Hi, the integrators who build welding cells for mid-size fabricators keep asking us for a long arm, and we have nothing to offer them. I'd like you to design a six-axis arc-welding arm with a hollow wrist: the torch cable, up to 45 mm thick, goes in behind the elbow and comes out through the tool mount. It has to reach 2015 mm from the base's upright axis to the wrist centre, and carry 12 kg with its centre of gravity up to 100 mm in front of the tool mount and 50 mm off its axis. The base should turn 150° each way, the wrist bend 120° each way and the torch roll 180° each way. Between seams I want at least 180°/s on the three big axes and 350°/s on the wrist's three. It must come back to a taught point within 0.1 mm.

It stands on the floor in a dusty, spattery shop, so IP54. Keep it under 320 kg, which is what our customers' lifting gear takes. A power cut mustn't let it drop or make it forget where it stands, and routine service mustn't either. It bolts to the floor plates they already have: four M20 anchors on a 335 mm square. Our torch mounts use six M4 screws and a 4 mm dowel, all on a 66 mm circle. It runs from our existing cabinet, which has six servo drives on 400 V three-phase and plugs in with a size 16B power connector and a 10B signal connector.

We expect to sell 400 a year. The arm without the cabinet should cost us no more than about $10,000 to build. How you make it and who supplies you is up to you.

---

## What 12 kg does at the end of a 2 m lever

The links give the reach: 200 mm from axis 1 to axis 2, a 760 mm lower arm, then a forearm set 200 mm above axis 3 and 1036 mm long. 200 + 760 + √(200² + 1036²) = 2015 mm.

Stretched out level, axis 2 holds the lower arm, elbow, forearm, wrist and tool. I estimate 51, 25, 20 and 4 kg plus the 12 kg, at 0.35, 0.86, 1.45, 1.82 and 2.02 m: about 980 N·m. The masses are still to be weighed. A wire feeder isn't counted: 12 kg on the elbow's lugs, 0.97 m out, would take 114 of the 120 N·m left, so I need your feeder's mass. The other axes follow in the same way.

| Axis | Weight to hold, N·m | Drive gives, rated / peak | Motor and ratio | Speed, °/s |
|---|---|---|---|---|
| 1 | none, upright | 1100 / 3060 | 3 kW, 145:1 | 206 |
| 2 | 980 | 1100 / 3060 | 3 kW, 145:1 | 206 |
| 3 | 350 | 410 / 1020 | 1.5 kW, 121:1 | 238 |
| 4 | 28 | 62 / 185 | 400 W, 71:1 | 442 |
| 5 | 26 | 34 / 44 | 200 W, 80:1 | 412 |
| 6 | 6 | 24 / 40 | 200 W, 44.5:1 | 700 |

On axis 2, 9.55 N·m × 145 × 0.8 gives 1100 N·m, and the reducer is rated at 1225. Axis 1 has only inertia to move, about 200 kg·m² at full stretch with the turret and the motor's rotor. 3060 / 200 = 15 rad/s², so it reaches full speed in about 0.24 s. Its reducer also carries a tilting moment of at least 980 + 112 × 9.81 × 0.2 = 1200 N·m at rest; the supplier must confirm its bearings for that.

## Layouts that lose

| Choice | Taken | Alternative | Why it loses |
|---|---|---|---|
| Lower arm | plain serial arm | balancer or parallel link | on the estimates, 980 N·m is within the motor's 1100 |
| Reducers 1 to 3 | cycloidal | planetary with 3 arc minutes of play | 1 arc minute is 0.59 mm at 2015 mm, so the tool could stray 1.8 mm |
| Wrist drives | motors at the fork's root | nested tubes driven from the elbow | two tubes with 4 mm walls and 2 mm gaps round a 54 mm way need 78 mm, which leaves 2 mm of wall in the neck's 82 mm |
| Axis 1 | motor on the axis, solid reducer | hollow reducer with an offset motor | it adds a gear pair and a dearer reducer, and the cost aim decides |

The two wrist motors weigh 1.1 kg each and hang 1.56 m from axis 2 at full stretch. That costs 34 N·m, which axis 2 can spare.

## A 50 mm hole through three axes

On axis 4 a motor beside the barrel drives a hollow sleeve by a 38:54 belt, and the sleeve drives a 50:1 strain-wave reducer with a 66 mm bore. A guide tube of 50 mm bore runs through both and turns with the forearm. The neck's own way is 54 mm.

The fork's tines stand 152 mm apart, so the cable bends in the open. Axis 5 has a belt on the outside of one tine and an 80:1 strain-wave reducer, rated at 44 N·m, at the wrist's ear.

Axis 6 has to stay beside the hole. A belt (18:72) on the other tine drives a bevel pair (14:28), then a 16-tooth pinion, 52.5 mm off the axis, on an 89-tooth ring gear round the bore. At 40 N·m its tooth carries 40 / 0.0445 = 900 N. With module 1, 8 mm of face and a form factor of 0.35 that is about 320 MPa, which calls for case-hardened teeth. Their flank pressure is still to be worked out. A crossed-roller bearing, 70 × 100 × 13, carries the tool flange.

## Iron below the elbow, aluminium beyond it

Axis 2 has 120 N·m in reserve, and 9 kg more in the forearm (9 × 9.81 × 1.45) would use it up. So every casting from the elbow outward is aluminium. Below it, stiffness and price count for more than mass, which favours ductile iron. Even if all 3060 N·m stood at the lower arm's narrow end, a box 177 × 72 mm with 7 mm walls, the stress would be 22 MPa.

At 400 a year a sand-casting pattern pays and a die doesn't. Sand asks for draft (mostly 1.2°), 2.5 mm of stock on most milled faces, and cores with ways out.

| Pieces | Material | Process |
|---|---|---|
| Base, turret, lower arm | ductile iron | cored sand casting, milled |
| Elbow housing, neck, fork, wrist body and nose, connector box, cast covers | aluminium A356 | sand casting, milled |
| Connector plate, hatch, deck cover, neck plate, guard, saddle, pointer | steel S355 | laser cut; the last two also bent |
| Wrist motor plates | steel DC01 | laser cut, zinc plated |
| Pulleys, sleeve, guide tube | aluminium 6061-T6 | turned, milled |
| Trunnion, pinion cartridge, tool flange | steel C45 | turned |
| Pinion shaft, ring gear | 16MnCr5 | turned, hobbed, hardened, seats ground, teeth lapped |
| Elbow cap; belt shield | acetal | turned; laser cut |
| Gaskets, lead seals | EPDM | die cut |
| Battery board | FR4 | etched, fitted |

Motors, reducers, belts, the bevel pair, bearings, seals and connectors are bought. Axes 1 and 2 use the same type of motor and reducer, and axes 5 and 6 the same type of motor.

## Wires that turn with the arm

Power and signal trunks, 22 and 16 mm thick, roll in a loop round the pedestal inside the drum. The loop rises 175 mm, so it bends at about 87 mm, four times the thicker trunk. This is what makes the drum wide and tall. Moving cables often need 7.5 times, so the trunks must be split into thinner ones unless their maker vouches for this bend.

A 30 mm bundle passes axes 2 and 3 outside, clamped to the lower arm under a guard. The wrist leads are flat, 1.6 mm thick. They roll behind the axis 4 belt at 12 to 14 mm radius, pass the reducer in a groove of the guide tube and plug into round leads in the neck. A hose takes spent grease from axis 1 to the connector plate.

## Hard stops

Axes 1 to 3 have cushioned stops just past their ranges. On axis 3 the drive and the weight press with (1020 + 350) / 0.1 = 14 kN. The aluminium rib that takes it works at an estimated 150 MPa, close to yield, so it must grow before it is tested.

## Assembly and service

The arm goes together from the floor up: reducer 1 into the turret, turret onto the base, then the lower arm, elbow, neck, fork and wrist. The wrist motors sit on slotted plates and motor 4 has play round its screws, so all three belts can be tensioned. An eccentric cartridge closes the spur pair and shims set the bevel pair.

The backup cells sit on a hatch. Their board has a spare plug, so a new pack goes on before the old one comes off.

The brakes sit in the motors, so an axis can fall once its motor or belt is off. Axes 2 to 6 each need a locking pin, close enough in fit that a new belt finds its old teeth. Where the castings have metal for the pins, and in which pose the holes meet, is still to be worked out.

The axis 4 belt runs round the flat leads, so they must be unplugged to change it, and the encoders of axes 5 and 6 would lose their backup. The plug block in the neck therefore has a spare plug under the neck plate, for a second cell pack that feeds them meanwhile.

## Check against the brief

| Target | Verdict |
|---|---|
| Reach 2015 mm | met, 2015 mm |
| 12 kg, 100 mm out and 50 mm off | to be tested, once the masses are weighed; on the estimates axis 2 is tightest, 980 of 1100 N·m |
| Turn 150°, bend 120°, roll 180° | met: 170°, 135°, 210° |
| 180 and 350°/s | met: slowest are 206 and 412°/s |
| Back within 0.1 mm | not expected yet, as axis 6's play leaves 0.01 mm for the other axes; to be tested once it is cut; reducer 1's supplier must also confirm that it repeats well within 0.17 arc minutes, which alone is 0.1 mm at 2015 mm |
| 45 mm torch cable | it passes, as the narrowest bore is 50 mm; its bend at the wrist and its life are to be tested |
| IP54 | to be tested, with the bundle's sleeve under spatter |
| Under 320 kg | met, 286 kg |
| No drop in a power cut or in service | every motor has a brake; axis 2's must hold 980 / 145 = 6.8 N·m, to be tested; not yet met in service, for want of the locking pins |
| Keeps its position | met in a power cut by multi-turn encoders on backup cells (about 4.8 Ah / 0.3 mA = 16,000 h), which are changed without a break in supply; not yet met in service, as a new belt means setting zero again; so does a repair with a new motor or encoder lead |
| Floor, torch mount, cabinet | floor and mount met: 22 mm holes on a 335 mm square; six M4 and a 4 mm dowel hole on a 66 mm circle. The sockets are 16B and 10B, but the cabinet's drive currents (27 A peak here), pin layout and encoder protocol must be compared |
| 400 a year | the processes suit 8 arms a week; the suppliers have yet to confirm that they can deliver |
| $10,000 | not costed, which takes quotes before release; shared drives, solid reducer 1, sand castings and flat covers serve it |

Weak spots, the first two to be mended and the rest still open:
- Axis 6 has about 3 arc minutes of play. A torch tip 100 mm off its axis can move 0.09 mm, nearly the whole allowance. Both its gear pairs must get less play, at more cost; how much less depends on what the other axes measure.
- The stops don't survive a full-speed run undamaged. The controller's limits and the brakes must prevent one. If those fail, the stops must still halt the loaded arm, so lugs, rib, buffers and the M20 stop screw have to grow; axis 1's must take ½ × 200 × 3.6² = 1300 J. How far each buffer gives, which sets the force, is still to be worked out.
- With the forearm folded in and axis 4 turned, the fork can meet the turret inside the range, so the controller must keep them apart. If your cabinet can't, axis 3 or 4 needs a shorter range.
- New flat leads mean drawing the forearm off the elbow. Their life is to be tested; a short one calls for an easier way in.
- Reducer 4 is made to order, so its maker must confirm price and ratings.

You won't find the locking pins, the bigger stops or the finer gears in the model that follows. I can't release it for sale until it has all three and the open points are settled.

design.py (build123d, millimetres) builds the pieces and their assembly, and ends with product, the parts list, where each made piece names the folder of its shop programs. Its other words: bodies: what moves as one, the first standing still; joins: how the copies of a body hold; joints: a tree, each at 0 in the pose drawn; couples: gears, screws, belts and cables; cables: drawn only; order: each copy with the way it comes from, and how far; show: about six seconds of the product at work; stands: false if it is held, hung or bolted down; mounted: what a wall, door or bench holds; yearly: how many are made in a year; spec: the ratings, loads, sizes and flows of such a product; drives: what moves each axis; tools: tool points with their payload; unit: two parts of one bought reducer or screw. Part 1 of 5:

FILE: design.py
"""Six-axis hollow-wrist welding arm: 12 kg at 2015 mm."""
import math
from collections import namedtuple
from functools import cache

from build123d import *


# ---------------------------------------------------------------- axes and pose
SHOULDER_X, SHOULDER_Z = -200, 510      # axis 2, forward of axis 1 and above the floor
ARM = 760                               # axis 2 to axis 3
OFFSET = 200                            # axis 3 to axis 4
FOREARM = 1036                          # along axis 4 to the wrist centre
HAND = 100                              # wrist centre to the tool flange
LEAN, RISE = 44, 30                     # the lower arm leans back, the forearm rises

AT_BASE = Location()
AT_SHOULDER = Pos(SHOULDER_X, 0, SHOULDER_Z)
AT_ARM = AT_SHOULDER * Rot(0, LEAN, 0)
AT_ELBOW = AT_ARM * Pos(0, 0, ARM) * Rot(0, RISE - LEAN, 0)
AT_FOREARM = AT_ELBOW * Pos(0, 0, OFFSET)
AT_WRIST = AT_FOREARM * Pos(-FOREARM, 0, 0)

STOCK = 2.5                             # on faces that are machined
DRAFT = 1.2
FIT = 0.04                              # comes off a spigot that slides into its seat
SNUG = 0.01                             # by which a bearing's ring is tight on its shaft or in its seat
PITCH = {3: 0.5, 4: 0.7, 5: 0.8, 6: 1, 8: 1.25, 10: 1.5, 12: 1.75, 20: 2.5}
CLEAR = {3: 3.4, 4: 4.5, 5: 5.5, 6: 6.6, 8: 9, 10: 11, 12: 13.5}
CAP_HEAD = {3: (5.5, 2.5), 4: (7, 3), 5: (8.5, 4), 6: (10, 5), 8: (13, 6), 10: (16, 8), 12: (18, 10), 20: (30, 17)}     # ISO 4762: head, key
BUTTON_HEAD = {3: (5.7, 1.65, 2), 4: (7.6, 2.2, 2.5), 5: (9.5, 2.75, 3)}     # ISO 7380: head, height, key


# ---------------------------------------------------------------- outlines
# An outline is a list of circles (a, b, radius), anticlockwise, joined by their tangents; a negative radius is hollow.
# Across X, a and b are y and z; across Y they are x and z; across Z they are x and y.
def disc(d, a=0, b=0):
    return [(a, b, d / 2)]


def corners(*points):
    """The outline of a polygon whose corners (a, b, radius) are rounded."""
    points = [(*p, 0)[:3] for p in points]
    if sum(p[0] * q[1] - q[0] * p[1] for p, q in zip(points, points[1:] + points[:1])) < 0:
        points.reverse()
    circles = []
    for before, (a, b, r), after in zip(points[-1:] + points, points, points[1:] + points[:1]):
        back, ahead = (Vector(p[0] - a, p[1] - b).normalized() for p in (before, after))
        turn = ahead.cross(back).Z
        centre = Vector(a, b) + (back + ahead) * (r / abs(turn) if r else 0)
        circles.append((centre.X, centre.Y, math.copysign(r, turn) if r else 0))
    return circles


def oblong(a0, a1, b0, b1, r=0):
    return corners((a0, b0, r), (a1, b0, r), (a1, b1, r), (a0, b1, r))


def grown(circles, by):
    return [(a, b, r + by) for a, b, r in circles]


def moved(spots, da, db):
    return [(a + da, b + db, *rest) for a, b, *rest in spots]


def ring(pcd, count, start=0, a=0, b=0):
    turns = [math.radians(start + 360 * k / count) for k in range(count)]
    return [(a + pcd / 2 * math.cos(t), b + pcd / 2 * math.sin(t)) for t in turns]


def polar(r, angle, a=0, b=0):
    return ring(2 * r, 1, angle, a, b)[0]


def grid(across, up):
    return [(a, b) for a in across for b in up]


def bends(circles):
    """Each circle of an outline with the angles at which the outline meets and leaves it."""
    leave = [math.atan2(q[1] - p[1], q[0] - p[0]) - math.acos((p[2] - q[2]) / math.dist(p[:2], q[:2]))
             for p, q in zip(circles, circles[1:] + circles[:1])]
    return [(a, b, r, t0, t0 + ((t1 - t0) % math.tau if r >= 0 else -((t0 - t1) % math.tau)))
            for (a, b, r), t0, t1 in zip(circles, leave[-1:] + leave, leave)]


def sketch(circles):
    if len(circles) == 1:
        return Face(Wire.make_circle(circles[0][2], Plane(circles[0][:2])))
    arcs = [[Vector(a + r * math.cos(t), b + r * math.sin(t)) for t in (t0, (t0 + t1) / 2, t1)] for a, b, r, t0, t1 in bends(circles)]
    edges = []
    for arc, following in zip(arcs, arcs[1:] + arcs[:1]):
        if (arc[0] - arc[1]).length > 1e-5:
            edges.append(Edge.make_three_point_arc(*arc))
        if (arc[2] - following[0]).length > 1e-5:
            edges.append(Edge.make_line(arc[2], following[0]))
    return Face(Wire(edges))


# ---------------------------------------------------------------- features
def spot(axis, level, a=0, b=0):
    return Vector({"X": (level, a, b), "Y": (a, level, b), "Z": (a, b, level)}[axis[-1]])


def sign(side):
    return -1 if side[0] == "-" else 1


def facing(side, level, a=0, b=0):
    """The place at that spot whose z points to the side named, such as "-Y"."""
    return Location(Plane(spot(side, level, a, b), x_dir=spot(side, 0, 1, 0), z_dir=spot(side, sign(side))))


def pad(axis, circles, start, end, draft=0, mode=Mode.ADD, edge=0):
    """Extrudes an outline from one level to another; it narrows by the draft, and its far edge may be rounded."""
    along = spot(axis, math.copysign(1, end - start))
    face = Pos(spot(axis, start)) * ({"X": Plane.YZ, "Y": Plane.XZ, "Z": Plane.XY}[axis] * sketch(circles))
    with BuildPart() as feature:
        extrude(face if face.normal_at().dot(along) > 0 else -face, abs(end - start), taper=draft)
        if edge:
            fillet(feature.faces().sort_by(Axis((0, 0, 0), along))[-1].edges(), edge)
    return feature.part if mode == Mode.PRIVATE else add(feature.part, mode=mode)


def cut(axis, circles, start, end, draft=0, edge=0):
    pad(axis, circles, start, end, draft, Mode.SUBTRACT, edge)


def crowned(axis, circles, low, parting, high, draft=DRAFT, edge=0, mode=Mode.ADD):
    """A pad with draft to both sides of the parting."""
    with BuildPart() as feature:
        pad(axis, circles, parting, low, draft, edge=edge)
        pad(axis, circles, parting, high, draft, edge=edge)
    return feature.part if mode == Mode.PRIVATE else add(feature.part, mode=mode)


def spun(axis, profile, a=0, b=0, mode=Mode.ADD):
    """Revolves a profile of corners (diameter, level[, rounding]) about an axis through (a, b)."""
    place = facing("+" + axis, 0, a, b)
    section = place * (Plane.XZ * sketch(corners(*[(d / 2, *rest) for d, *rest in profile])))
    return revolve(section, Axis(place.position, spot(axis, 1)), mode=mode)


def tube(bore, d, start, end):
    return [(bore, start), (d, start), (d, end), (bore, end)]


def rod(start, end, d, mode=Mode.ADD):
    run = Vector(end) - Vector(start)
    with Locations(Plane(start, z_dir=run)):
        Cylinder(d / 2, run.length, align=(Align.CENTER, Align.CENTER, Align.MIN), mode=mode)


def pierce(axis, d, spots, start, end):
    add([Solid.make_cylinder(d / 2, abs(end - start), Plane(spot(axis, min(start, end), *s), z_dir=spot(axis, 1))) for s in spots], mode=Mode.SUBTRACT)


def blend(piece, radius, within=lambda middle: True):
    """Rounds the edges along which the last feature met the piece."""
    fillet([edge for edge in piece.edges(Select.NEW) if within(edge @ 0.5)], radius)


# Machining. "side" is where the tool comes from; top, floor and level are coordinates along that axis.
Facing = namedtuple("Facing", "name side level outline high", defaults=[6])                     # an open face
Pocket = namedtuple("Pocket", "name side top floor outline band tool", defaults=[None, 18])     # band: the width of metal inside its wall
Seat = namedtuple("Seat", "name side top floor d at band lead", defaults=[(0, 0), 5, 0.8])      # a round H7 seat with its lead-in
LeadIn = namedtuple("LeadIn", "name side top d at lead", defaults=[(0, 0), 0.8])                # of a seat that is bored from its other end
InLine = namedtuple("InLine", "name side top floor d at", defaults=[(0, 0)])                    # a roughed bore, finished H7 in one set-up with its mate
Spigot = namedtuple("Spigot", "name side top floor d around")                                   # stands on the axis; around: the diameter that is cleared
Drilled = namedtuple("Drilled", "name side top d depth spots")
Sunk = namedtuple("Sunk", "name side top d depth spots")                                        # flat bottom
Reamed = namedtuple("Reamed", "name side top d depth spots")
Tapped = namedtuple("Tapped", "name side top d depth spots pitch", defaults=[None])
Plunged = namedtuple("Plunged", "name side top d depth spots")                                  # by an end mill, open to one side
POINT = math.tan(math.radians(20)) / 2      # height of a 140 degree drill point, in diameters


def pilot(hole):
    """Diameter and full depth of the drill that goes first."""
    if isinstance(hole, Tapped):
        pitch = hole.pitch or PITCH[hole.d]
        return round(hole.d - pitch + 0.04, 1), hole.depth + round(3 * pitch, 1)
    return (hole.d - 0.25, hole.depth + 1) if isinstance(hole, Reamed) else (hole.d, hole.depth)


def scribed(name, side, level, a0, a1, b0, b1):
    """A groove 1 deep that marks a position."""
    return Pocket(name, side, level, level - sign(side), oblong(a0, a1, b0, b1, 1.4), tool=2)


def machine(cuts):
    """Takes a list of machined features off the piece that is being built."""
    for c in cuts:
        axis, out = c.side[1], sign(c.side)
        if isinstance(c, Facing):
            cut(axis, c.outline, c.level, c.level + out * c.high)
        elif isinstance(c, Pocket):
            cut(axis, c.outline, c.floor, c.top + out * 0.5)
        elif isinstance(c, InLine):
            pierce(axis, c.d, [c.at], c.floor, c.top + out * 0.5)
        elif isinstance(c, Spigot):
            spun(axis, tube(c.d, c.around, c.floor, c.top + out * 0.5), mode=Mode.SUBTRACT)
        elif isinstance(c, LeadIn):
            spun(axis, [(0, c.top - out * (c.lead + 0.5)), (c.d - 1, c.top - out * (c.lead + 0.5)),
                        (c.d + 2 * c.lead + 1, c.top + out * 0.5), (0, c.top + out * 0.5)], *c.at, mode=Mode.SUBTRACT)
        elif isinstance(c, Seat):
            mouth = [(c.d, c.top - out * c.lead), (c.d + 2 * c.lead + 1, c.top + out * 0.5)] if c.lead else [(c.d, c.top + out * 0.5)]
            spun(axis, [(0, c.floor), (c.d, c.floor), *mouth, (0, c.top + out * 0.5)], *c.at, mode=Mode.SUBTRACT)
        else:
            d, depth = pilot(c)
            point = 0 if isinstance(c, (Sunk, Plunged)) else d * POINT
            steps = [(c.d, -c.depth), (d, -c.depth)] if d < c.d else []
            with BuildPart() as drill:
                spun("Z", [(0, 0.5), (c.d, 0.5), *steps, (d, -depth), (0, -depth - point)])
            with Locations([facing(c.side, c.top, *s) for s in c.spots]):
                add(drill.part, mode=Mode.SUBTRACT)


def machined(casting, cuts):
    with BuildPart() as piece:
        add(casting)
        machine(cuts)
    return piece.part


# ---------------------------------------------------------------- bought drives
# Servo motors. The flange face is z = 0 and the shaft points to +z. A plug is a chain of rods (from, to, diameter).
Motor = namedtuple("Motor", "frame length cap cap_length spigot pcd screw flange shaft shaft_length bearing plugs grams name seal", defaults=[None])
MOTOR_A = Motor(130, 194, 84, 34, 110, 145, 8, 14, 22, 55, (25, 52, 15),
                [((60, 0, -167), (138, 0, -167), 22), ((126, 4, -167), (126, -30, -167), 25),
                 ((126, -30, -167), (126, -52, -167), 21), ((126, -40, -167), (126, -40, -150), 16),
                 ((38, -20, -208), (100, -20, -208), 16), ((92, -20, -208), (92, -20, -186), 13)],
                12500, "AC servo motor 130 frame, 400 V 3 kW 9.55 N m 9 A, 5000 rpm at most, 24 V brake, absolute encoder, shaft oil seal", (25, 37, 5))
MOTOR_B = Motor(100, 124, 80, 30, 95, 115, 6, 10, 19, 42, (20, 42, 12),
                [((40, 24, -68), (74, 24, -68), 19), ((72, 24, -80), (72, 24, -24), 22), ((36, 0, -134), (70, 0, -134), 18), ((68, 0, -144), (68, 0, -82), 23)],
                6200, "AC servo motor 100 frame, 400 V 1.5 kW 4.8 N m 4.5 A, 5000 rpm at most, 24 V brake, absolute encoder, shaft oil seal", (20, 30, 5))
MOTOR_C = Motor(60, 94, 58, 22, 50, 70, 5, 10, 14, 35, (15, 28, 7),
                [((28, 0, -42), (45, 0, -42), 26), ((37, 0, -42), (37, 24, -42), 12), ((37.5, -4, -15), (37.5, -4, -42), 14), ((40, -4, -20), (54, -4, -20), 7),
                 ((27, 0, -100), (43, 0, -100), 15), ((37, 0, -100), (37, 14, -100), 9), ((40, 0, -103), (53, 0, -103), 6)],
                1500, "AC servo motor 60 frame, 400 W 1.27 N m 1.4 A, 6000 rpm at most, 24 V brake, absolute encoder")
MOTOR_D = Motor(60, 80, 58, 20, 50, 70, 4, 9, 8, 21, (10, 26, 7),
                [((0, 10, -99), (0, 10, -108), 9), ((0, -10, -99), (0, -10, -108), 9)],
                1100, "AC servo motor 60 frame, 200 W 0.64 N m 0.8 A, 6000 rpm at most, 24 V brake, absolute encoder, shaft 8 with a flat")
KEY = {22: (6, 2.5), 19: (6, 2.5), 14: (5, 2), 12: (4, 1.5), 10: (3, 1.2)}     # DIN 6885: width, and height above the shaft
COLLAR = 8                      # a motor shaft's shoulder, from the flange
MOTOR_NOSE = 6                  # spigot of motors 1 to 3; their shaft seal lies flush in it, its lip toward the reducer's grease
FLAT = 0.5                      # depth of a flat for a set screw

# Cycloidal reducers. The face that the case is screwed down on is z = 0 and the output points to +z.
Cycloid = namedtuple("Cycloid",
        "d spigot spigot_length flange seat nose output length case_pcd case_screw case_count out_pcd out_screw out_count motor reach ratio grams name")
REDUCER_A = Cycloid(221, 186, 25, 25, 25, 45, 160, 55, 204, 10, 12, 128, 12, 12, MOTOR_A, 107, 145, 13900, "cycloidal reducer size 125, 1225 N m")
REDUCER_B = Cycloid(159, 130, 20, 28, 21, 28, 112, 40, 145, 6, 12, 84, 10, 9, MOTOR_B, 104, 121, 6300, "cycloidal reducer size 42, 412 N m")
# Grease goes in on a reducer's motor side, through its gears, and out through the middle of its output.
PLUG, PLUG_PITCH, GREASE_WAY = 10, 1, 20                # DIN 906 grease plugs; outlet and vent are open while a reducer is filled
DOWEL, DOWEL_LENGTH, SMALL_DOWEL = 6, 16, (4, 10)
# A spigot or a round dowel locates each flange, and a diamond pin clocks it: its two lands stand across the line to that centre.
DIAMOND_LAND, DIAMOND_PLAY, DIAMOND_GRIP = 1, 0.02, 0.01      # the head is f7, the shank m6


def motor_spots(m, a=0, b=0):
    return ring(m.pcd, 4, 45, a, b)


def case_spots(r, a=0, b=0):
    return ring(r.case_pcd, r.case_count, 15, a, b)


def output_spots(r, a=0, b=0):
    return ring(r.out_pcd, r.out_count, 0, a, b)


def output_dowel(r, a=0, b=0):
    return [(a + r.out_pcd / 2 - 22, b)]


# ---------------------------------------------------------------- base
FOOT, FOOT_TOP, FOOT_RELIEF, FOOT_PAD = 405, 20, 5, 76
ANCHORS = grid((-167.5, 167.5), (-167.5, 167.5))       # M20 anchor bolts on a 335 square
ANCHOR_HOLE, ANCHOR_SEAT = 22, 1.6
FOOT_PINS = [(s * a, t * b) for s in (-1, 1) for t in (-1, 1) for a, b in ((172, 134), (134, 178))]
DRUM, DRUM_TOP, DRUM_WALL = 402, 222, 11
MOTOR_1_Z = 310
SEAT_1_Z = MOTOR_1_Z - REDUCER_A.reach
OUTPUT_1_Z = SEAT_1_Z - REDUCER_A.length
PEDESTAL_TOP, PEDESTAL_UNDER = OUTPUT_1_Z + 6, OUTPUT_1_Z - 20
PEDESTAL_ROOT, PEDESTAL_HEAD = 208, 200                 # across its outside; the wall thickens upward, so the riser on top feeds its root
BOX_FRONT, BOX_REAR, BOX_HALF, BOX_LOW, BOX_TOP, BOX_WALL = 204, 292, 170, 20, 155, 5
BOX_WINDOW = oblong(-100, 100, 38, 136, 16)
BOX_SCREWS = grid((-117, 117), (45, 130))
RING_FLOOR, BOX_FLANGE = 18, 20                         # floor of the harness's room, and the flange that the box is screwed to
BOX_NECK_ROOM = oblong(-120, 120, RING_FLOOR, BOX_TOP - DRUM_WALL, 10)       # keeps the walls of the neck behind that flange even
BOX_SEAT = BOX_FRONT + 8
PLATE_SCREWS = grid((-160, -55, 55, 160), (BOX_LOW + 10, BOX_TOP - 10))
PLATE_T, REAR_PLATE_T, GASKET_T, SQUEEZE = 3, 4, 1.5, 0.3
PLATE_BACK = BOX_REAR + GASKET_T - SQUEEZE
PLATE_X = PLATE_BACK + REAR_PLATE_T
HATCH_BACK = PLATE_X + GASKET_T - SQUEEZE
HATCH, HATCH_WINDOW = oblong(12, 138, 36, 138, 5), oblong(27, 123, 43, 131, 2)       # the cells are changed here
HATCH_SCREWS = grid((19.5, 130.5), (54, 120))
BOX_MOUTH = oblong(18 - BOX_HALF, BOX_HALF - 18, BOX_LOW + 16, BOX_TOP - 16, 8)
# Power and signal socket differ in size and gender, so that neither takes the other's plug.
SOCKETS = [(-62, 118), (-62, 57)]
SOCKET_SIZES = [(103, 86), (83, 65)]                    # Han 16B and 10B: screws apart, length of the cut-out
SOCKET_SCREWS = [grid((-apart / 2, apart / 2), (-16, 16)) for apart, _ in SOCKET_SIZES]
HOSE, HOSE_WAY, HOSE_SEAL, DRAIN = 8, (-20, 87), (-88, 87), (-142, 124)       # leads the spent grease of axis 1 out to the connector plate
FITTING_LONG, COUPLING_INSIDE, HOSE_BUSH, HOSE_BUSH_X = 18, 14, (14, 12), 86       # the bush in the pedestal's wall: its hole and its length
STOP_LUG, STOP_CAP = 20, (30, 28, 12, 3)                # the lugs of axes 1 and 2 wear a polyurethane cap: wide, long, high, its back
STOP_1_AT, STOP_1_Z = (230, 0), 201
ZERO_1_ANGLE = 120                                      # at zero the notch in the turret's skirt stands over a groove in the drum
EARTH = (-140, 86)
BOARD_AT, BOARD, BOARD_T, STANDOFF = (75, 104), (90, 50), 1.6, 10
BOARD_HOLES, CELL_PLUG, SPARE_PLUG, BACKUP_PLUG = grid((-40, 40), (-20, 20)), 31, 39, -28
CELLS_AT, CELL_SCREWS = (75, 61), [(-36, 0), (36, 0)]
FLOOR_CLAMP, FLOOR_CLAMP_Z = (0, -150), 24
TRUNKS = ((22, 167), (16, 134))                         # power and signal trunk: diameter, radius of its loop

BASE_CUTS = [
    Facing("foot pads", "-Z", 0, oblong(-205, 205, -205, 205)),
    Drilled("anchor holes", "-Z", 0, ANCHOR_HOLE, FOOT_TOP + 1, ANCHORS),
    Reamed("locating holes", "-Z", 0, 10, FOOT_TOP + 3, FOOT_PINS),
    Sunk("seats of the output screws", "-Z", PEDESTAL_UNDER - 4, 20, 4, output_spots(REDUCER_A)),
    Sunk("seat of the hose fitting", "-Z", PEDESTAL_UNDER - 4, 20, 4, [(0, 0)]),
    Facing("drum rim", "+Z", DRUM_TOP, disc(DRUM)),
    Pocket("pedestal top", "+Z", PEDESTAL_TOP + STOCK, PEDESTAL_TOP, disc(PEDESTAL_HEAD + 8), 34),
    Seat("seat of reducer 1", "+Z", PEDESTAL_TOP, OUTPUT_1_Z, REDUCER_A.output, band=None),
    Drilled("output screws", "+Z", OUTPUT_1_Z, CLEAR[12], 24, output_spots(REDUCER_A)),
    Reamed("output dowel", "+Z", OUTPUT_1_Z, DOWEL, 8, output_dowel(REDUCER_A)),
    Tapped("grease outlet of axis 1", "+Z", OUTPUT_1_Z, PLUG, 25, [(0, 0)], PLUG_PITCH),
    Tapped("stop cap screw", "+Z", STOP_1_Z, 5, 11, [STOP_1_AT]),
    Plunged("zero mark of axis 1", "+Z", DRUM_TOP, 6, 32, [polar(198.5, ZERO_1_ANGLE)]),
    Sunk("anchor seats", "+Z", FOOT_TOP, 40, ANCHOR_SEAT, ANCHORS),
    Sunk("clamp pad", "+Z", FLOOR_CLAMP_Z + STOCK, 44, STOCK, [FLOOR_CLAMP]),
    Tapped("clamp screw", "+Z", FLOOR_CLAMP_Z, 6, 9, [FLOOR_CLAMP]),
    Pocket("face for the box", "+X", BOX_FRONT + STOCK, BOX_FRONT, oblong(-145, 145, 10, 160, 10), 50),
    Tapped("box screws", "+X", BOX_FRONT, 6, 14, BOX_SCREWS),
    Drilled("way of the grease hose", "+X", 102, HOSE_BUSH[0], 26, [HOSE_WAY]),
]
BRACKET_SCREWS, BRACKET_SEAT = grid((279,), (-135, -70, 70, 135)), 16
BOX_CUTS = [
    Facing("front face", "-X", BOX_FRONT, oblong(-BOX_HALF - 2, BOX_HALF + 2, BOX_LOW - 2, BOX_TOP + 2)),
    Pocket("window for the cable seal", "-X", BOX_FRONT, BOX_SEAT + 3, BOX_WINDOW, 6),
    Drilled("box screws", "-X", BOX_FRONT, CLEAR[6], 14, BOX_SCREWS),
    Facing("rim", "+X", BOX_REAR, oblong(-BOX_HALF - 2, BOX_HALF + 2, BOX_LOW - 2, BOX_TOP + 2)),
    Sunk("screw seats", "+X", BOX_SEAT + 2, 12, 2, BOX_SCREWS),
    Tapped("plate screws", "+X", BOX_REAR, 5, 11, PLATE_SCREWS),
    Sunk("seats for the welding lead's bracket", "+Z", BOX_TOP, BRACKET_SEAT, 2, BRACKET_SCREWS),
    Tapped("bracket screws", "+Z", BOX_TOP - 2, 6, 8, BRACKET_SCREWS),
]

# ---------------------------------------------------------------- turret
SKIRT_Z, SKIRT, UNDER_Z, FLOOR_Z, TURRET_WALL = 210, 428, 238, 250, 11
HOOD = [(SKIRT_Z, 0), (250, 4), (280, 14), (312, 29), (364, 52), (406, 70), (450, 93), (484, 106)]       # height, and how far its nose stands forward
HOOD_EDGE, HOOD_EDGE_SLOPE = (-34, -208, 309), 0.29     # where the wall's slanted edge levels out
HOOD_WINDOW = corners((-44, 309, 4), (-35, 253, 4), (37, 253, 4), (40, 283, 4))
HOOD_WINDOW_WAY = 212
CHEEK_NEAR, CHEEK_FAR, CHEEK, RECESS, RECESS_Y = -32, 106, 250, 224, -18
MOTOR_2_Y = -48
SEAT_2_Y = MOTOR_2_Y + REDUCER_A.reach
OUTPUT_2_Y = SEAT_2_Y + REDUCER_A.length
SHROUD, SHROUD_Z = 206, 390                             # its top slants down 45 degrees to the rear; height on axis 1
DECK_FRONT, DECK_TOP, DECK_R, DECK_HALF = 44, 325, 255, 223
DECK_COVER = corners((112, -128, 10), (200, -128, 30), (240, -44, 60), (240, 44, 60), (200, 128, 30), (112, 128, 10))
DECK_SCREWS = [(120, -120), (120, 120), (192, -117), (192, 117), (231, -38), (231, 38), (120, -20)]
DECK_GROMMETS, GROMMET_HOLES = [(170, 74), (154, 99)], (24, 18)       # power and encoder lead of motor 1; the holes pass their plugs
DECK_BLOCK_ANGLE, DECK_BLOCK_Z = 27, 256
DECK_BLOCK = polar(183, DECK_BLOCK_ANGLE)
DECK_EXIT, DECK_BUSH = (180, 277), (44, 10)             # where the harness leaves the deck, in a rubber bush
DECK_WINDOW, DECK_LEADS = oblong(-150, -104, FLOOR_Z + 8, FLOOR_Z + 46, 6), [(-120, 270), (-136, 285)]       # for the leads of motor 2
SIDE_HOLES = grid((-46, 46), (243, 293))
STOP_PIN, STOPS_2 = (-230, 0), [(-18, -131), (124, -54)]
ROOF_CLAMP, ROOF_CLAMP_Z = FLOOR_CLAMP, 232
POINTER_AT, POINTER_Z = (SHOULDER_X + 25, 88), SHOULDER_Z + 131
POINTER_SCREWS = moved([(-5, -3), (5, -3)], *POINTER_AT)
BLOCK, BLOCK_SCREWS = (60, 44, 30), [(-24, 0), (24, 0)]      # plug block of the harness
BLOCK_COLUMNS, BLOCK_ROWS = (-14.4, -4.8, 4.8, 14.4), (8, 22)      # its sockets across, and up its side
DECK_BLOCK_SCREWS = [polar(a, DECK_BLOCK_ANGLE, *DECK_BLOCK) for a, _ in BLOCK_SCREWS]
SHOULDER = (SHOULDER_X, SHOULDER_Z)
GREASE_1, GREASE_2, VENT_2 = (0, 272), (SHOULDER_X, 16), (SHOULDER_X, SHOULDER_Z - 88)

TURRET_CUTS = [
    Pocket("face for reducer 1", "-Z", SEAT_1_Z - STOCK, SEAT_1_Z, disc(246), 38),
    Seat("seat of reducer 1", "-Z", SEAT_1_Z, SEAT_1_Z + 27, REDUCER_A.spigot),
    Seat("seat of motor 1", "-Z", MOTOR_1_Z - 28, MOTOR_1_Z + 3, MOTOR_A.spigot, lead=0),
    Tapped("case screws of reducer 1", "-Z", SEAT_1_Z, 10, 22.5, case_spots(REDUCER_A)),
    Sunk("clamp pad", "-Z", ROOF_CLAMP_Z - STOCK, 44, STOCK, [ROOF_CLAMP]),
    Tapped("clamp screw", "-Z", ROOF_CLAMP_Z, 6, 9, [ROOF_CLAMP]),
    Sunk("seat of the stop pin", "-Z", SKIRT_Z, 31, 1, [STOP_PIN]),
    Tapped("stop pin", "-Z", SKIRT_Z + 1, 20, 39, [STOP_PIN]),
    Plunged("zero mark of axis 1", "-Z", SKIRT_Z, 6, 30, [polar(SKIRT / 2 + 1, ZERO_1_ANGLE)]),
    Pocket("face for motor 1", "+Z", MOTOR_1_Z + STOCK, MOTOR_1_Z, oblong(-70, 70, -70, 70, 25), 40, 40),
    LeadIn("seat of motor 1", "+Z", MOTOR_1_Z, MOTOR_A.spigot),
    Tapped("screws of motor 1", "+Z", MOTOR_1_Z, 8, 18.5, motor_spots(MOTOR_A)),
    Pocket("recess for the deck cover", "+Z", DECK_TOP, DECK_TOP - PLATE_T, grown(DECK_COVER, 0.5), 26),
    Tapped("deck cover screws", "+Z", DECK_TOP - PLATE_T, 5, 11, DECK_SCREWS),
    Sunk("seats of the plug block", "+Z", DECK_BLOCK_Z + STOCK, 20, STOCK, DECK_BLOCK_SCREWS),
    Tapped("plug block screws", "+Z", DECK_BLOCK_Z, 4, 11, DECK_BLOCK_SCREWS),
    Facing("pointer pad", "+Z", POINTER_Z, oblong(SHOULDER_X, SHOULDER_X + 70, 68, 106)),
    Tapped("pointer screws", "+Z", POINTER_Z, 4, 8, POINTER_SCREWS),
    Tapped("grease inlet of axis 2", "+Z", SHOULDER_Z + CHEEK / 2, PLUG, 14, [GREASE_2], PLUG_PITCH),
    Drilled("grease way of axis 2", "+Z", SHOULDER_Z + CHEEK / 2 - 14, 6, 26, [GREASE_2]),
    Facing("side pads", "-Y", -DECK_HALF, oblong(-65, 130, 222, 328)),
    Tapped("holes in the side pads", "-Y", -DECK_HALF, 8, 14, SIDE_HOLES),
    Pocket("face for motor 2", "-Y", MOTOR_2_Y - STOCK, MOTOR_2_Y, moved(oblong(-78, 78, -78, 78, 10), *SHOULDER), 46),
    LeadIn("seat of motor 2", "-Y", MOTOR_2_Y, MOTOR_A.spigot, SHOULDER),
    Tapped("screws of motor 2", "-Y", MOTOR_2_Y, 8, 18.5, motor_spots(MOTOR_A, *SHOULDER)),
    Tapped("grease vent of axis 2", "-Y", RECESS_Y, PLUG, 17, [VENT_2], PLUG_PITCH),
    Seat("room for the flange of reducer 2", "+Y", CHEEK_FAR, SEAT_2_Y, REDUCER_A.d + 3, SHOULDER, 26),
    Seat("seat of reducer 2", "+Y", SEAT_2_Y, SEAT_2_Y - 27, REDUCER_A.spigot, SHOULDER),
    Seat("seat of motor 2", "+Y", MOTOR_2_Y + 32, MOTOR_2_Y - 3, MOTOR_A.spigot, SHOULDER, lead=0),
    Tapped("case screws of reducer 2", "+Y", SEAT_2_Y, 10, 22.5, case_spots(REDUCER_A, *SHOULDER)),
    Tapped("grease inlet of axis 1", "+Y", CHEEK_FAR, PLUG, 14, [GREASE_1], PLUG_PITCH),
    Drilled("grease way of axis 1", "+Y", CHEEK_FAR - 14, 6, 18, [GREASE_1]),
]

# ---------------------------------------------------------------- lower arm
ARM_OUTLINE = [(0, 0, 106), (0, ARM, 87)]
ARM_INNER, ARM_PARTING, ARM_OUTER, ARM_WALL, ARM_CROWN = 128, 164, 200, 7, 5
MOTOR_3_Y = -46
SEAT_3_Y = MOTOR_3_Y + REDUCER_B.reach
OUTPUT_3_Y = SEAT_3_Y + REDUCER_B.length
HUB_2_Y, HUB_3_Y = OUTPUT_2_Y - 6, OUTPUT_3_Y - 5
WEB_2_Y, WEB_3_Y = OUTPUT_2_Y + 20, OUTPUT_3_Y + 20
ARM_PADS_Y = ARM_OUTER + 2
BUNDLE, CLAMP_HIGH = 30, 42                             # the harness, in clamps DIN 3015-1 of group 4
BUNDLE_Y = ARM_PADS_Y + CLAMP_HIGH / 2
CLAMPS_Z, CLAMP_SCREWS = (160, 400), [(-20, 0), (20, 0)]
SADDLE_Z, SADDLE_LONG, SADDLE_HALF, SADDLE_FOOT, SADDLE_TOP, SHEET_T, SHEET_R = 321, 100, 64, 88, 282, 2, 2
SADDLE_SCREWS = grid((-79, 79), (-34, 34))
GUARD_SCREWS = grid((-40, 40), (-32, 32))
GUARD = corners((-64, -184, 4), (64, -184, 4), (56, -55, 200), (58, 55, 200), (62, 204, 4), (-62, 204, 4), (-58, 55, 200), (-56, -55, 200))
BUFFER_Y, BUFFER_Z, BUFFER, BUFFER_SCREWS = 70, ARM - 101, (44, 24, 14), [(-11, 0), (11, 0)]
BUFFER_SEAT = 6
STOP_2_AT, STOP_2_Y = (0, 128), CHEEK_FAR + 8
ZERO_2_X = POINTER_AT[0] - SHOULDER_X + 10              # at zero this groove lies along the pointer's rear edge

ARM_CUTS = [
    Pocket("shoulder hub", "-Y", HUB_2_Y - STOCK, HUB_2_Y, disc(216), 40),
    Seat("seat of reducer 2", "-Y", HUB_2_Y, OUTPUT_2_Y, REDUCER_A.output, band=None),
    Drilled("output screws of reducer 2", "-Y", OUTPUT_2_Y, CLEAR[12], 25, output_spots(REDUCER_A)),
    Reamed("dowel of reducer 2", "-Y", OUTPUT_2_Y, DOWEL, 8, output_dowel(REDUCER_A)),
    Pocket("elbow hub", "-Y", HUB_3_Y - STOCK, HUB_3_Y, disc(168, 0, ARM), 38),
    Seat("seat of reducer 3", "-Y", HUB_3_Y, OUTPUT_3_Y, REDUCER_B.output, (0, ARM), None),
    Drilled("output screws of reducer 3", "-Y", OUTPUT_3_Y, CLEAR[10], 25, output_spots(REDUCER_B, 0, ARM)),
    Reamed("dowel of reducer 3", "-Y", OUTPUT_3_Y, DOWEL, 8, output_dowel(REDUCER_B, 0, ARM)),
    Facing("buffer pad", "-Y", BUFFER_Y, oblong(-30, 30, BUFFER_Z - 18, BUFFER_Z + 18)),
    Tapped("buffer screws", "-Y", BUFFER_Y, 8, 16, moved(BUFFER_SCREWS, 0, BUFFER_Z)),
    Tapped("stop cap screw", "-Y", STOP_2_Y, 5, 11, [STOP_2_AT]),
    scribed("zero mark of axis 2", "-Y", ARM_INNER, ZERO_2_X - 1.5, ZERO_2_X + 1.5, 140, 165),
    Facing("harness pads", "+Y", ARM_PADS_Y, oblong(-92, 92, CLAMPS_Z[0] - 20, CLAMPS_Z[1] + 20)),
    Sunk("screw seats at the shoulder", "+Y", WEB_2_Y + STOCK, 20, STOCK, output_spots(REDUCER_A)),
    Sunk("screw seats at the elbow", "+Y", WEB_3_Y + STOCK, 18, STOCK, output_spots(REDUCER_B, 0, ARM)),
    Tapped("grease outlet of axis 2", "+Y", WEB_2_Y + 2, PLUG, 24, [(0, 0)], PLUG_PITCH),
    Tapped("grease outlet of axis 3", "+Y", WEB_3_Y + 2, PLUG, 24, [(0, ARM)], PLUG_PITCH),
    Tapped("clamp screws", "+Y", ARM_PADS_Y, 6, 12, [(a, b + z) for z in CLAMPS_Z for a, b in CLAMP_SCREWS]),
    Tapped("saddle screws", "+Y", ARM_PADS_Y, 5, 12, moved(SADDLE_SCREWS, 0, SADDLE_Z)),
]

# ---------------------------------------------------------------- elbow
ELBOW_OUTLINE = [(0, 0, 92), (-40, 160, -69), (-135, 190, 24), (-232, 134, 21)]
ELBOW_HALF, ELBOW_WALL = 44, 8
ELBOW_CAP_AT, ELBOW_CAP_BORE = (-105, 73), 50
BARREL, BARREL_FRONT, BARREL_REAR = 156, -256, -102
SEAT_4_X, BULKHEAD_X = -212, -200
WAVE_4 = dict(case=122, output=144, length=60, flange=10, case_pcd=110, out_pcd=133, bore=66, ratio=50)      # a large-bore unit, made to order
OUTPUT_4_X = SEAT_4_X - WAVE_4["length"]
CASE_4_SCREWS, OUTPUT_4_SCREWS = ring(WAVE_4["case_pcd"], 8, 22.5), ring(WAVE_4["out_pcd"], 8, 22.5)
MOTOR_4_AT, MOTOR_4_X = (-113, -17), -120
EAR = [(0, 0, BARREL / 2), (*MOTOR_4_AT, 58)]
BELT_COVER_REAR = -50
BELT_COVER_SCREWS = [*[polar(67, t) for t in (45, 100, -40, -90)], *[polar(45, t, *MOTOR_4_AT) for t in (95, 180, 270)]]
SLEEVE_BEARING = (75, 95, 10)                           # 6815
RETAINERS = [polar(51.5, t) for t in (90, 225, 315)]
LEAD_HOLE_4, LEAD_BUSH_4 = (57, 0), (10.4, 15, 12)      # the four wrist leads are gripped here
# They are flat, of single high-flex cores bonded side by side, and lie two wide and two deep. Behind the belt they roll as a loop
# of 12 to 14 radius (8 thicknesses) between the guide tube and a rib of the cover; 36 degrees of it are spare at the end of the range.
RIBBON, RIBBON_WIDE = 1.6, 8.2
SPACER, SHIELD_T, LOOP_R, LOOP_TURN = 20, 2, 59.5, -180
SHIELD_X = BARREL_REAR + 1 + SPACER
JUNCTION = corners((-216, -66, 30), (-104, -66, 22), (-104, 84, 22), (-216, 84, 26))
JUNCTION_Y, LID_TOP = 176, 226
JUNCTION_CORNER = corners((90, 51), (64, 51, 6), (34, 73, 4), (90, 73))       # the box's floor follows the barrel, so that the wall stays even
JUNCTION_RIM = grown(JUNCTION, -JUNCTION_Y * math.tan(math.radians(DRAFT)))
LID_SCREWS = [(-198, -47), (-150, -53), (-117, 10), (-120, 68), (-198, 67), (-203, 10)]
BUSH, BUSH_LONG = 35, 56                                # rubber bush of the harness
NOZZLE, NOZZLE_Y, NOZZLE_DEEP, NOZZLE_TILT = (-96, -79), 201, 60, 30     # the harness leaves the lid plumb when the forearm rises 30 degrees
JUNCTION_BLOCK, JUNCTION_BLOCK_Y = (-160, 40), 118      # the plug block stands on the housing and faces the lid's opening
JUNCTION_BLOCK_SCREWS = moved(BLOCK_SCREWS, JUNCTION_BLOCK[0], JUNCTION_BLOCK[1] + OFFSET)
# The stop of axis 3 is a rib whose two ends meet the buffer just past the range, so that it bottoms while the junction lid is still clear of the arm.
STOP_3_ANGLE, STOP_3_SPREAD = 127, 36.5
STOP_3 = [polar(101, STOP_3_ANGLE - STOP_3_SPREAD), polar(108, STOP_3_ANGLE), polar(101, STOP_3_ANGLE + STOP_3_SPREAD)]
STOP_3_WEB_Y = BUFFER_Y - BUFFER[2] - 3                 # a web ties the rib to the hub, and passes under the buffer
MARK_3_Z = -103
FEEDER_LUGS, FEEDER_Z = grid((-183, -115), (-40, 40)), OFFSET + 108
MOTOR_3_LEADS, MOTOR_4_LEADS = [(-72, 24), (-68, 0)], [(-162, OFFSET - 54), (-187, OFFSET - 54)]
LEAD_HOLE, LEAD_BUSH, BUSH_TIGHT = 20, 18, 0.8          # the leads leave the casting in slit bushes; the holes pass their plugs
ELBOW_LEADS = (9, 7, 6)                                 # power lead of motor 3 and of motor 4, encoder leads
GREASE_3, VENT_3 = (29, 0), (0, 27)

ELBOW_CUTS = [
    Facing("face for motor 3", "-Y", MOTOR_3_Y, disc(176)),
    LeadIn("seat of motor 3", "-Y", MOTOR_3_Y, MOTOR_B.spigot),
    Tapped("screws of motor 3", "-Y", MOTOR_3_Y, 6, 12, motor_spots(MOTOR_B)),
    Drilled("leads of motor 3", "-Y", MOTOR_3_Y, LEAD_HOLE, 20, MOTOR_3_LEADS),
    Pocket("face for the cap", "-Y", MOTOR_3_Y - STOCK, MOTOR_3_Y, disc(76, *ELBOW_CAP_AT), 20),
    Seat("seat of the cap", "-Y", MOTOR_3_Y, MOTOR_3_Y + 12, ELBOW_CAP_BORE, ELBOW_CAP_AT),
    Pocket("face for motor 4", "-Y", MOTOR_4_AT[0] - 52, MOTOR_4_AT[0] + 32, oblong(MOTOR_4_X - 19, MOTOR_4_X, OFFSET - 64, OFFSET + 30, 9.4)),
    Sunk("leads of motor 4", "-Y", -66, LEAD_HOLE, 44, MOTOR_4_LEADS),
    Tapped("holes for the zero gauge of axis 4", "-Y", -81, 3, 4, grid([BARREL_FRONT + 8.5], (OFFSET - 11, OFFSET + 1))),
    Pocket("face for reducer 3", "+Y", SEAT_3_Y + STOCK, SEAT_3_Y, disc(174), 28),
    Seat("seat of reducer 3", "+Y", SEAT_3_Y, SEAT_3_Y - 22, REDUCER_B.spigot),
    Seat("seat of motor 3", "+Y", MOTOR_3_Y + 22, MOTOR_3_Y - 3, MOTOR_B.spigot, lead=0),
    Tapped("case screws of reducer 3", "+Y", SEAT_3_Y, 6, 16, case_spots(REDUCER_B)),
    Facing("rim of the junction box", "+Y", JUNCTION_Y, moved(JUNCTION, 0, OFFSET)),
    Tapped("lid screws", "+Y", JUNCTION_Y, 5, 12, moved(LID_SCREWS, 0, OFFSET)),
    Sunk("seats of the plug block", "+Y", JUNCTION_BLOCK_Y + STOCK, 20, STOCK, JUNCTION_BLOCK_SCREWS),
    Tapped("plug block screws", "+Y", JUNCTION_BLOCK_Y, 4, 11, JUNCTION_BLOCK_SCREWS),
    Facing("barrel front", "-X", BARREL_FRONT, disc(BARREL + 16, 0, OFFSET)),
    Seat("seat of reducer 4", "-X", BARREL_FRONT, SEAT_4_X, WAVE_4["case"], (0, OFFSET), 16),
    Drilled("case screws of reducer 4", "-X", SEAT_4_X, CLEAR[5], 16, moved(CASE_4_SCREWS, 0, OFFSET)),
    Pocket("face for the belt cover", "+X", BARREL_REAR + 12, BARREL_REAR, moved(grown(EAR, 3), 0, OFFSET)),
    Seat("seat of the sleeve bearing", "+X", BARREL_REAR, BARREL_REAR - SLEEVE_BEARING[2], SLEEVE_BEARING[1], (0, OFFSET), 8, 0.5),
    Seat("bore for motor 4", "+X", BARREL_REAR, MOTOR_4_X - 1, MOTOR_C.spigot + 2, (MOTOR_4_AT[0], MOTOR_4_AT[1] + OFFSET), 6, 0),
    Sunk("ways to the case screws", "+X", BARREL_REAR, 10, BARREL_REAR - BULKHEAD_X, moved(CASE_4_SCREWS, 0, OFFSET)),
    Drilled("screws of motor 4, with play to tension the belt", "+X", BARREL_REAR, 6.6, 20, moved(motor_spots(MOTOR_C, *MOTOR_4_AT), 0, OFFSET)),
    Drilled("wrist leads", "+X", BARREL_REAR, LEAD_BUSH_4[1], 18, moved([LEAD_HOLE_4], 0, OFFSET)),
    Tapped("bearing retainers", "+X", BARREL_REAR, 4, 8.5, moved(RETAINERS, 0, OFFSET)),
    Tapped("belt cover screws", "+X", BARREL_REAR, 5, 11.5, moved(BELT_COVER_SCREWS, 0, OFFSET)),
    Tapped("grease inlet of axis 3", "+X", 92, PLUG, 14, [GREASE_3], PLUG_PITCH),
    Drilled("grease way of axis 3", "+X", 78, 6, 30, [GREASE_3]),
    Tapped("grease vent of axis 3", "-Z", MARK_3_Z, PLUG, 12, [VENT_3], PLUG_PITCH),
    Drilled("vent way of axis 3", "-Z", MARK_3_Z + 12, 6, 44, [VENT_3]),
    Tapped("holes for the zero gauge of axis 3", "-Z", MARK_3_Z, 4, 6, grid((-9, 9), (12, 30))),
    Facing("feeder lugs", "+Z", FEEDER_Z, oblong(-198, -100, -54, 54)),
    Tapped("feeder screws", "+Z", FEEDER_Z, 8, 16, FEEDER_LUGS),
]
LID_SEAT_Y, BELT_COVER_SEAT_X = JUNCTION_Y + 40, BARREL_REAR + 40
LID_CUTS = [
    Facing("rim", "-Y", JUNCTION_Y, oblong(-220, -60, -100, 90)),
    Sunk("screw heads", "+Y", LID_TOP, 9.5, LID_TOP - LID_SEAT_Y, LID_SCREWS),
    Drilled("lid screws", "+Y", LID_SEAT_Y, CLEAR[5], 42, LID_SCREWS),
]
GUIDE, GUIDE_BORE, GUIDE_SEAT, GUIDE_SEAL = 60, 50, 58, (60, 72, 6)
BELT_COVER_CUTS = [
    Facing("rim", "-X", BARREL_REAR, grown(EAR, 2)),
    Seat("seat of the lip seal", "+X", BELT_COVER_REAR, BELT_COVER_REAR - GUIDE_SEAL[2], GUIDE_SEAL[1], band=6, lead=0.5),
    Sunk("screw heads", "+X", BELT_COVER_REAR, 9.5, BELT_COVER_REAR - BELT_COVER_SEAT_X, BELT_COVER_SCREWS),
    Drilled("cover screws", "+X", BELT_COVER_SEAT_X, CLEAR[5], 42, BELT_COVER_SCREWS),
]

# ---------------------------------------------------------------- forearm
NECK_REAR, NECK_FLANGE_X, NECK_FRONT, NECK_FLANGE, NECK_SIDE, NECK_HIGH, NECK_BORE = -257, -290, -661, 158, 52, 37, 54
NECK_SEAT_X = NECK_FRONT + 13
NECK_COVER = [(-580, 0, 36), (-356, 0, 36)]
NECK_COVER_Y, NECK_COVER_SEAT, NECK_PLATE_T = 82, 22, 4
NECK_SCREWS = [(-609, 0), (-327, 0), *grid((-545, -468, -391), (-29, 29))]       # sunk, their heads painted
FORK_SCREWS = [polar(68, t) for t in (65, 90, 115, 245, 270, 295)]
FORK_DOWELS = [(-68, 0), (68, 0)]
# The wrist leads leave the guide tube's groove behind its front end, which is pressed into the neck and shuts them off from the torch cable.
GUIDE_FRONT, LEAD_RISE_X, NECK_FLOOR = -312, -298, 33
NECK_BLOCK, NECK_BLOCK_X, NECK_BLOCK_Y, NECK_BLOCK_SCREWS = (40, 36, 14), -430, 32, [(0, -14), (0, 14)]       # where the flat leads are plugged to round ones
LEAD_HOLE_5, LEAD_HOLE_5_D, WRIST_LEADS = (40, 13), 18, (6, 5)       # power and encoder lead of motors 5 and 6
SEAM_MARK = (NECK_FRONT - 8, NECK_FRONT + 8, -12.5, -9.5)
FORK_OUTLINE = [(-FOREARM, 0, 52), (-838, -104, -100), (-683, 14, 18), (-687, 86, 22), (-805, -42, 150)]
TINE_IN, TINE_OUT, WRIST_COVER_Y, COVER_WALL, WRIST_COVER_SEAT = 76, 90, 107, 4, 9
PULLEY_ROOM, PULLEY_ROOM_Y = 76, 104                    # each cover is milled out over its driven pulley
FORK_BOX_FRONT, FORK_ROOT, FORK_ROOF = -853, -697, 29
WRIST_COVER_SCREWS = [(-1069, 33), (-1069, -33), (-960, 63), (-960, -25), (-868, 85), (-860, 2), (-765, 3), (-675, 6), (-677, 96)]       # sunk, their heads painted
MOTOR_5_AT, MOTOR_6_AT, WRIST_MOTOR_Y = (-730, 66), (-794, 66), 80
MOTOR_BOX = corners((-671, 34.5, 5), (-671, 103, 16), (-815, 103, 40), (-846, 96, 5), (-846, 34.5, 5))
MOTOR_PLATE = [(41, 12, 7), (24, 24, 8), (-24, 24, 8), (-41, 12, 7), (-41, -12, 7), (-24, -24, 8), (24, -24, 8), (41, -12, 7)]

MOTOR_PLATE_SCREWS = grid((-41, 41), (-12, 12))
WAVE_5 = dict(flange=84, case=70, output=50, spigot=14, length=30, thick=6, case_pcd=77, out_pcd=25, ratio=80)     # size 20, long cup
TINE_CORE = 60
SEAT_5_Y = 82
OUTPUT_5_Y = SEAT_5_Y - WAVE_5["length"]
CASE_5_SCREWS, OUTPUT_5_SCREWS, OUTPUT_5_DOWELS = ring(WAVE_5["case_pcd"], 12, 15), ring(WAVE_5["out_pcd"], 6), [polar(15, 90)]
TRUNNION_BEARING, TRUNNION_BEARING_Y = (50, 65, 7), -79      # 6810; its outer ring floats in the tine, and reducer 5 locates the wrist
WRIST_CENTRE = (-FOREARM, 0)

NECK_CUTS = [
    Facing("rear flange", "+X", NECK_REAR, disc(NECK_FLANGE + 20)),
    Seat("seat of reducer 4", "+X", NECK_REAR, OUTPUT_4_X, WAVE_4["output"], band=46),
    Seat("seat of the guide tube", "+X", OUTPUT_4_X, GUIDE_FRONT, GUIDE_SEAT, band=6),
    Tapped("output screws of reducer 4", "+X", OUTPUT_4_X, 5, 11.5, OUTPUT_4_SCREWS),
    Facing("front flange", "-X", NECK_FRONT, disc(NECK_FLANGE + 8)),
    Drilled("fork screws", "-X", NECK_FRONT, CLEAR[6], 18, FORK_SCREWS),
    Reamed("fork dowels", "-X", NECK_FRONT, DOWEL, 8, FORK_DOWELS),
    Drilled("wrist leads", "-X", NECK_FRONT, LEAD_HOLE_5_D, 82, [LEAD_HOLE_5]),
    Pocket("seat of the plug block", "+Y", NECK_FLOOR + 3, NECK_BLOCK_Y, oblong(NECK_BLOCK_X - 24, NECK_BLOCK_X + 24, -19, 19, 5.4), None, 10),
    Tapped("plug block screws", "+Y", NECK_BLOCK_Y, 3, 5, moved(NECK_BLOCK_SCREWS, NECK_BLOCK_X, 0)),
    scribed("mark across the seam", "-Y", -79.5, *SEAM_MARK),
    Drilled("hole under the front flange", "-Z", -79, 4, 4, [(NECK_FRONT + 6, -18)]),
    *[c for side in ("+Y", "-Y") for c in (
        Pocket("face for the cover", side, sign(side) * (NECK_SIDE + STOCK), sign(side) * NECK_SIDE, grown(NECK_COVER, 4), 22),
        Tapped("cover screws", side, sign(side) * NECK_SIDE, 4, 9.5, NECK_SCREWS))],
    Tapped("holes for the zero gauge of axis 4", "-Y", -82, 3, 4, grid([NECK_REAR - 8], (-11, 1))),
    Tapped("hole for a shipping lock", "-Y", -80, 5, 7, [(NECK_REAR - 21, 35)]),
    *[Pocket("seats of the fork screws", side, sign(side) * 66, 0, oblong(NECK_SEAT_X, NECK_SEAT_X + 19, low, high, 9.4))
      for side in ("+Y", "-Y") for low, high in ((47.2, 92), (-92, -47.2))],
]
NECK_COVER_CUTS = [
    Facing("rim", "+Y", -NECK_SIDE, grown(NECK_COVER, 2)),
    Sunk("screw heads", "-Y", -NECK_COVER_Y, 7.5, NECK_COVER_Y - NECK_SIDE - NECK_COVER_SEAT, NECK_SCREWS),
    Drilled("cover screws", "-Y", -NECK_SIDE - NECK_COVER_SEAT, CLEAR[4], NECK_COVER_SEAT + 2, NECK_SCREWS),
]
FORK_CUTS = [
    Facing("root", "+X", NECK_FRONT, disc(168)),
    Tapped("fork screws", "+X", NECK_FRONT, 6, 13.5, FORK_SCREWS),
    Reamed("fork dowels", "+X", NECK_FRONT, DOWEL, 9, FORK_DOWELS),
    Drilled("wrist leads", "+X", NECK_FRONT, LEAD_HOLE_5_D, 15, [LEAD_HOLE_5]),
    scribed("mark across the seam", "-Y", -79.5, *SEAM_MARK),
    Drilled("hole under the root", "-Z", -80, 4, 4, [(NECK_FRONT - 5, 0)]),
    *[c for side, at in (("+Y", MOTOR_5_AT), ("-Y", MOTOR_6_AT)) for c in (
        Facing("face for the cover", side, sign(side) * TINE_OUT, grown(FORK_OUTLINE, 3)),
        Pocket("ledge for the motor plate", side, sign(side) * TINE_OUT, sign(side) * WRIST_MOTOR_Y, moved(grown(MOTOR_PLATE, 2.5), *at), 26),
        Tapped("motor plate screws", side, sign(side) * WRIST_MOTOR_Y, 4, 12, moved(MOTOR_PLATE_SCREWS, *at)),
        Tapped("cover screws", side, sign(side) * TINE_OUT, 4, 8.2, WRIST_COVER_SCREWS))],
    Seat("room for the flange of reducer 5", "+Y", TINE_OUT, SEAT_5_Y, WAVE_5["flange"] + 1, WRIST_CENTRE, 16, 0.5),
    Seat("seat of reducer 5", "+Y", SEAT_5_Y, TINE_IN - 1, WAVE_5["case"], WRIST_CENTRE, 8, 0.5),
    Tapped("case screws of reducer 5", "+Y", SEAT_5_Y, 3, 8, moved(CASE_5_SCREWS, *WRIST_CENTRE)),
    Seat("bore for the trunnion bearing", "-Y", -TINE_OUT, 1 - TINE_IN, TRUNNION_BEARING[1] - 0.4, WRIST_CENTRE, lead=0),
    LeadIn("seat of the trunnion bearing", "-Y", -TINE_OUT, TRUNNION_BEARING[1], WRIST_CENTRE),
    InLine("seat of the trunnion bearing", "+Y", -TINE_IN, -TINE_OUT - 1, TRUNNION_BEARING[1], WRIST_CENTRE),
    Plunged("zero mark of axis 5", "-Y", -TINE_OUT, 3, 15, [(-FOREARM - 52.5, 0)]),
]


def wrist_cover_cuts(side):
    out, back = sign(side), "+Y" if side == "-Y" else "-Y"
    seat = TINE_OUT + WRIST_COVER_SEAT
    return [
        Facing("rim", back, out * TINE_OUT, grown(FORK_OUTLINE, 2)),
        Pocket("room for the pulley", back, out * (WRIST_COVER_Y - COVER_WALL), out * PULLEY_ROOM_Y, disc(PULLEY_ROOM, *WRIST_CENTRE)),
        Sunk("screw heads", side, out * WRIST_COVER_Y, 7.5, WRIST_COVER_Y - seat, WRIST_COVER_SCREWS),
        Drilled("cover screws", side, out * seat, CLEAR[4], WRIST_COVER_SEAT + 2, WRIST_COVER_SCREWS),
    ]


# ---------------------------------------------------------------- wrist (x from the wrist centre)
HEAD_SIDE = -73
HEAD = [(52, 42, 8), (0, 0, 59), (HEAD_SIDE + 7, 21, 7), (HEAD_SIDE + 7, -21, 7), (0, 0, 59), (52, -42, 8), (0, 0, 64)]
HEAD_REAR, HEAD_FRONT, NOSE_FRONT = -54, -87, -95
HEAD_SCREWS = ring(109, 8, 22.5)
EAR_OUT, FAR_EAR_IN, NEAR_EAR_IN, EAR_BORE, EAR_SEAT_Y = 74, 38, -58, 35, 47
GEAR_BOSS_IN, GEAR_BOSS_REAR, GEAR_BORE = -28, 46, 37   # the pinion's cartridge goes in from behind, with its bevel wheel on
FLANGE, FLANGE_BORE, FLANGE_BEARING, FLANGE_BEARING_X = 80, 50, (70, 100, 13), -85      # crossed rollers RB 7013, and their front face
NOSE_GAP = 0.5                                          # the nose stays clear of the body, so that its spigot presses the bearing's split outer ring
NOSE_BACK = HEAD_FRONT - NOSE_GAP
FRONT_SEAL, REAR_SEAL = (80, 92, 5), (70, 78, 5)
TOOL_HOLES, TOOL_DOWEL = ring(66, 6), [polar(33, 90)]
GEAR_SCREWS = ring(60, 6, 30)
# Both pairs of axis 6 are lapped and drawn as set, with 3 arc minutes of play at the flange in all. Shims set the bevel gears.
# The cartridge is eccentric: two set screws on its flat turn it until the spur pair closes, and lock it.
MODULE, RING_TEETH, PINION_TEETH, SHIFT, BACKLASH = 1, 89, 16, 0.3, 0.01
CASE_DEPTH = 0.2 * MODULE                               # leaves the teeth a tough core
BEVEL_MODULE, BEVEL_TEETH, BEVEL_FACE, BEVEL_BACKLASH = 1.25, (14, 28), 6.5, 0.02
PINION_Y = -MODULE * (RING_TEETH + PINION_TEETH) / 2
CARTRIDGE, CARTRIDGE_REAR, CARTRIDGE_FRONT, ECCENTRIC, CARTRIDGE_FLAT = 34, 18, 50, 0.5, 15       # its ends are counted forward from the wrist centre
CARTRIDGE_SCREWS = grid([-(CARTRIDGE_REAR + CARTRIDGE_FRONT) / 2], (PINION_Y - 5, PINION_Y + 5))
SHIM, SPACER_SHIM, CARTRIDGE_SHIM = (12, 18, 0.5), (12, 18, 1.5), (22, 32, 0.5)      # DIN 988, chosen at assembly
GEAR_ROOM_X, CARTRIDGE_SEAT_X, WHEEL_ROOM_X = -61.5, -CARTRIDGE_FRONT - CARTRIDGE_SHIM[2], -14
TRUNNION_SCREWS = ring(42.5, 6, 30)
# Each gear shaft runs in a preloaded pair of 7001-B (40 degrees, C 5.4 kN, C0 2.6 kN) back to back. Their pressure centres lie 26 apart
# on the bevel shaft, the inner one under the mesh, and 41 apart on the pinion shaft; at peak torque none carries over 1.3 kN.
GEAR_BEARING = (12, 28, 8)
GREASE_6, BEVEL_GREASE = (-66, 0), (12, -47)

WRIST_CUTS = [
    Facing("front", "-X", HEAD_FRONT, grown(HEAD, 3)),
    Seat("seat of the crossed-roller bearing", "-X", HEAD_FRONT, FLANGE_BEARING_X + FLANGE_BEARING[2], FLANGE_BEARING[1], band=19, lead=0.5),
    Seat("room for the ring gear", "-X", FLANGE_BEARING_X + FLANGE_BEARING[2], GEAR_ROOM_X, 95, band=16, lead=0),
    Seat("seat of the rear seal", "-X", GEAR_ROOM_X, GEAR_ROOM_X + 5.5, REAR_SEAL[1], band=8, lead=0.5),
    Seat("rear lip", "-X", GEAR_ROOM_X + 5.5, HEAD_REAR + 1, 73, band=12, lead=0),
    Tapped("front cover screws", "-X", HEAD_FRONT, 3, 9, HEAD_SCREWS),
    Facing("near ear", "-Y", -EAR_OUT, disc(112)),
    Sunk("bore through both ears", "-Y", -EAR_OUT, EAR_BORE - 0.5, EAR_OUT + EAR_SEAT_Y, [(0, 0)]),
    InLine("seat of the trunnion and the caps", "-Y", -EAR_OUT, EAR_SEAT_Y, EAR_BORE),
    LeadIn("seat of the trunnion", "-Y", -EAR_OUT, EAR_BORE, lead=0.3),
    Reamed("pilot of reducer 5, in line with the trunnion", "-Y", EAR_SEAT_Y, WAVE_5["spigot"], 6, [(0, 0)]),
    Tapped("trunnion screws", "-Y", -EAR_OUT, 3, 7, TRUNNION_SCREWS),
    scribed("zero mark of axis 5", "-Y", HEAD_SIDE, -64, -52, -1.5, 1.5),
    Facing("far ear", "+Y", EAR_OUT, disc(104)),
    Seat("room for reducer 5", "+Y", EAR_OUT, OUTPUT_5_Y + 3, WAVE_5["case"] + 3, band=None, lead=0.5),
    Seat("face for the output of reducer 5", "+Y", OUTPUT_5_Y + 3, OUTPUT_5_Y, WAVE_5["output"] + 2, band=None, lead=0),
    LeadIn("pilot of reducer 5", "+Y", OUTPUT_5_Y, WAVE_5["spigot"], lead=0.5),
    Drilled("output screws of reducer 5", "+Y", OUTPUT_5_Y, CLEAR[5], 9, OUTPUT_5_SCREWS),
    Reamed("dowel of reducer 5", "+Y", OUTPUT_5_Y, SMALL_DOWEL[0], 7, OUTPUT_5_DOWELS),
    Tapped("grease inlet of the ring gear", "+Y", 64, PLUG, 10, [GREASE_6], PLUG_PITCH),
    Drilled("grease way of the ring gear", "+Y", 54, 6, 8, [GREASE_6]),
    Facing("mouth of the gear bore", "+X", GEAR_BOSS_REAR, oblong(-80, -24, -30, 30)),
    Seat("gear bore", "+X", GEAR_BOSS_REAR, WHEEL_ROOM_X, GEAR_BORE, (PINION_Y, 0), None),
    Seat("seat of the cartridge", "+X", WHEEL_ROOM_X, CARTRIDGE_SEAT_X, CARTRIDGE, (PINION_Y, ECCENTRIC), None, 0),
    Sunk("room for the pinion", "+X", CARTRIDGE_SEAT_X, CARTRIDGE_SHIM[0], 22, [(PINION_Y, 0)]),
    Plunged("ways to the cartridge screws", "+Z", 40, 6, 14, CARTRIDGE_SCREWS),
    Tapped("cartridge screws", "+Z", 26, 5, 12, CARTRIDGE_SCREWS),
    Tapped("grease inlet of the bevel gears", "+Z", 28, PLUG, 13, [BEVEL_GREASE], PLUG_PITCH),
]
NOSE_SEAT_X = NOSE_FRONT + 3.3
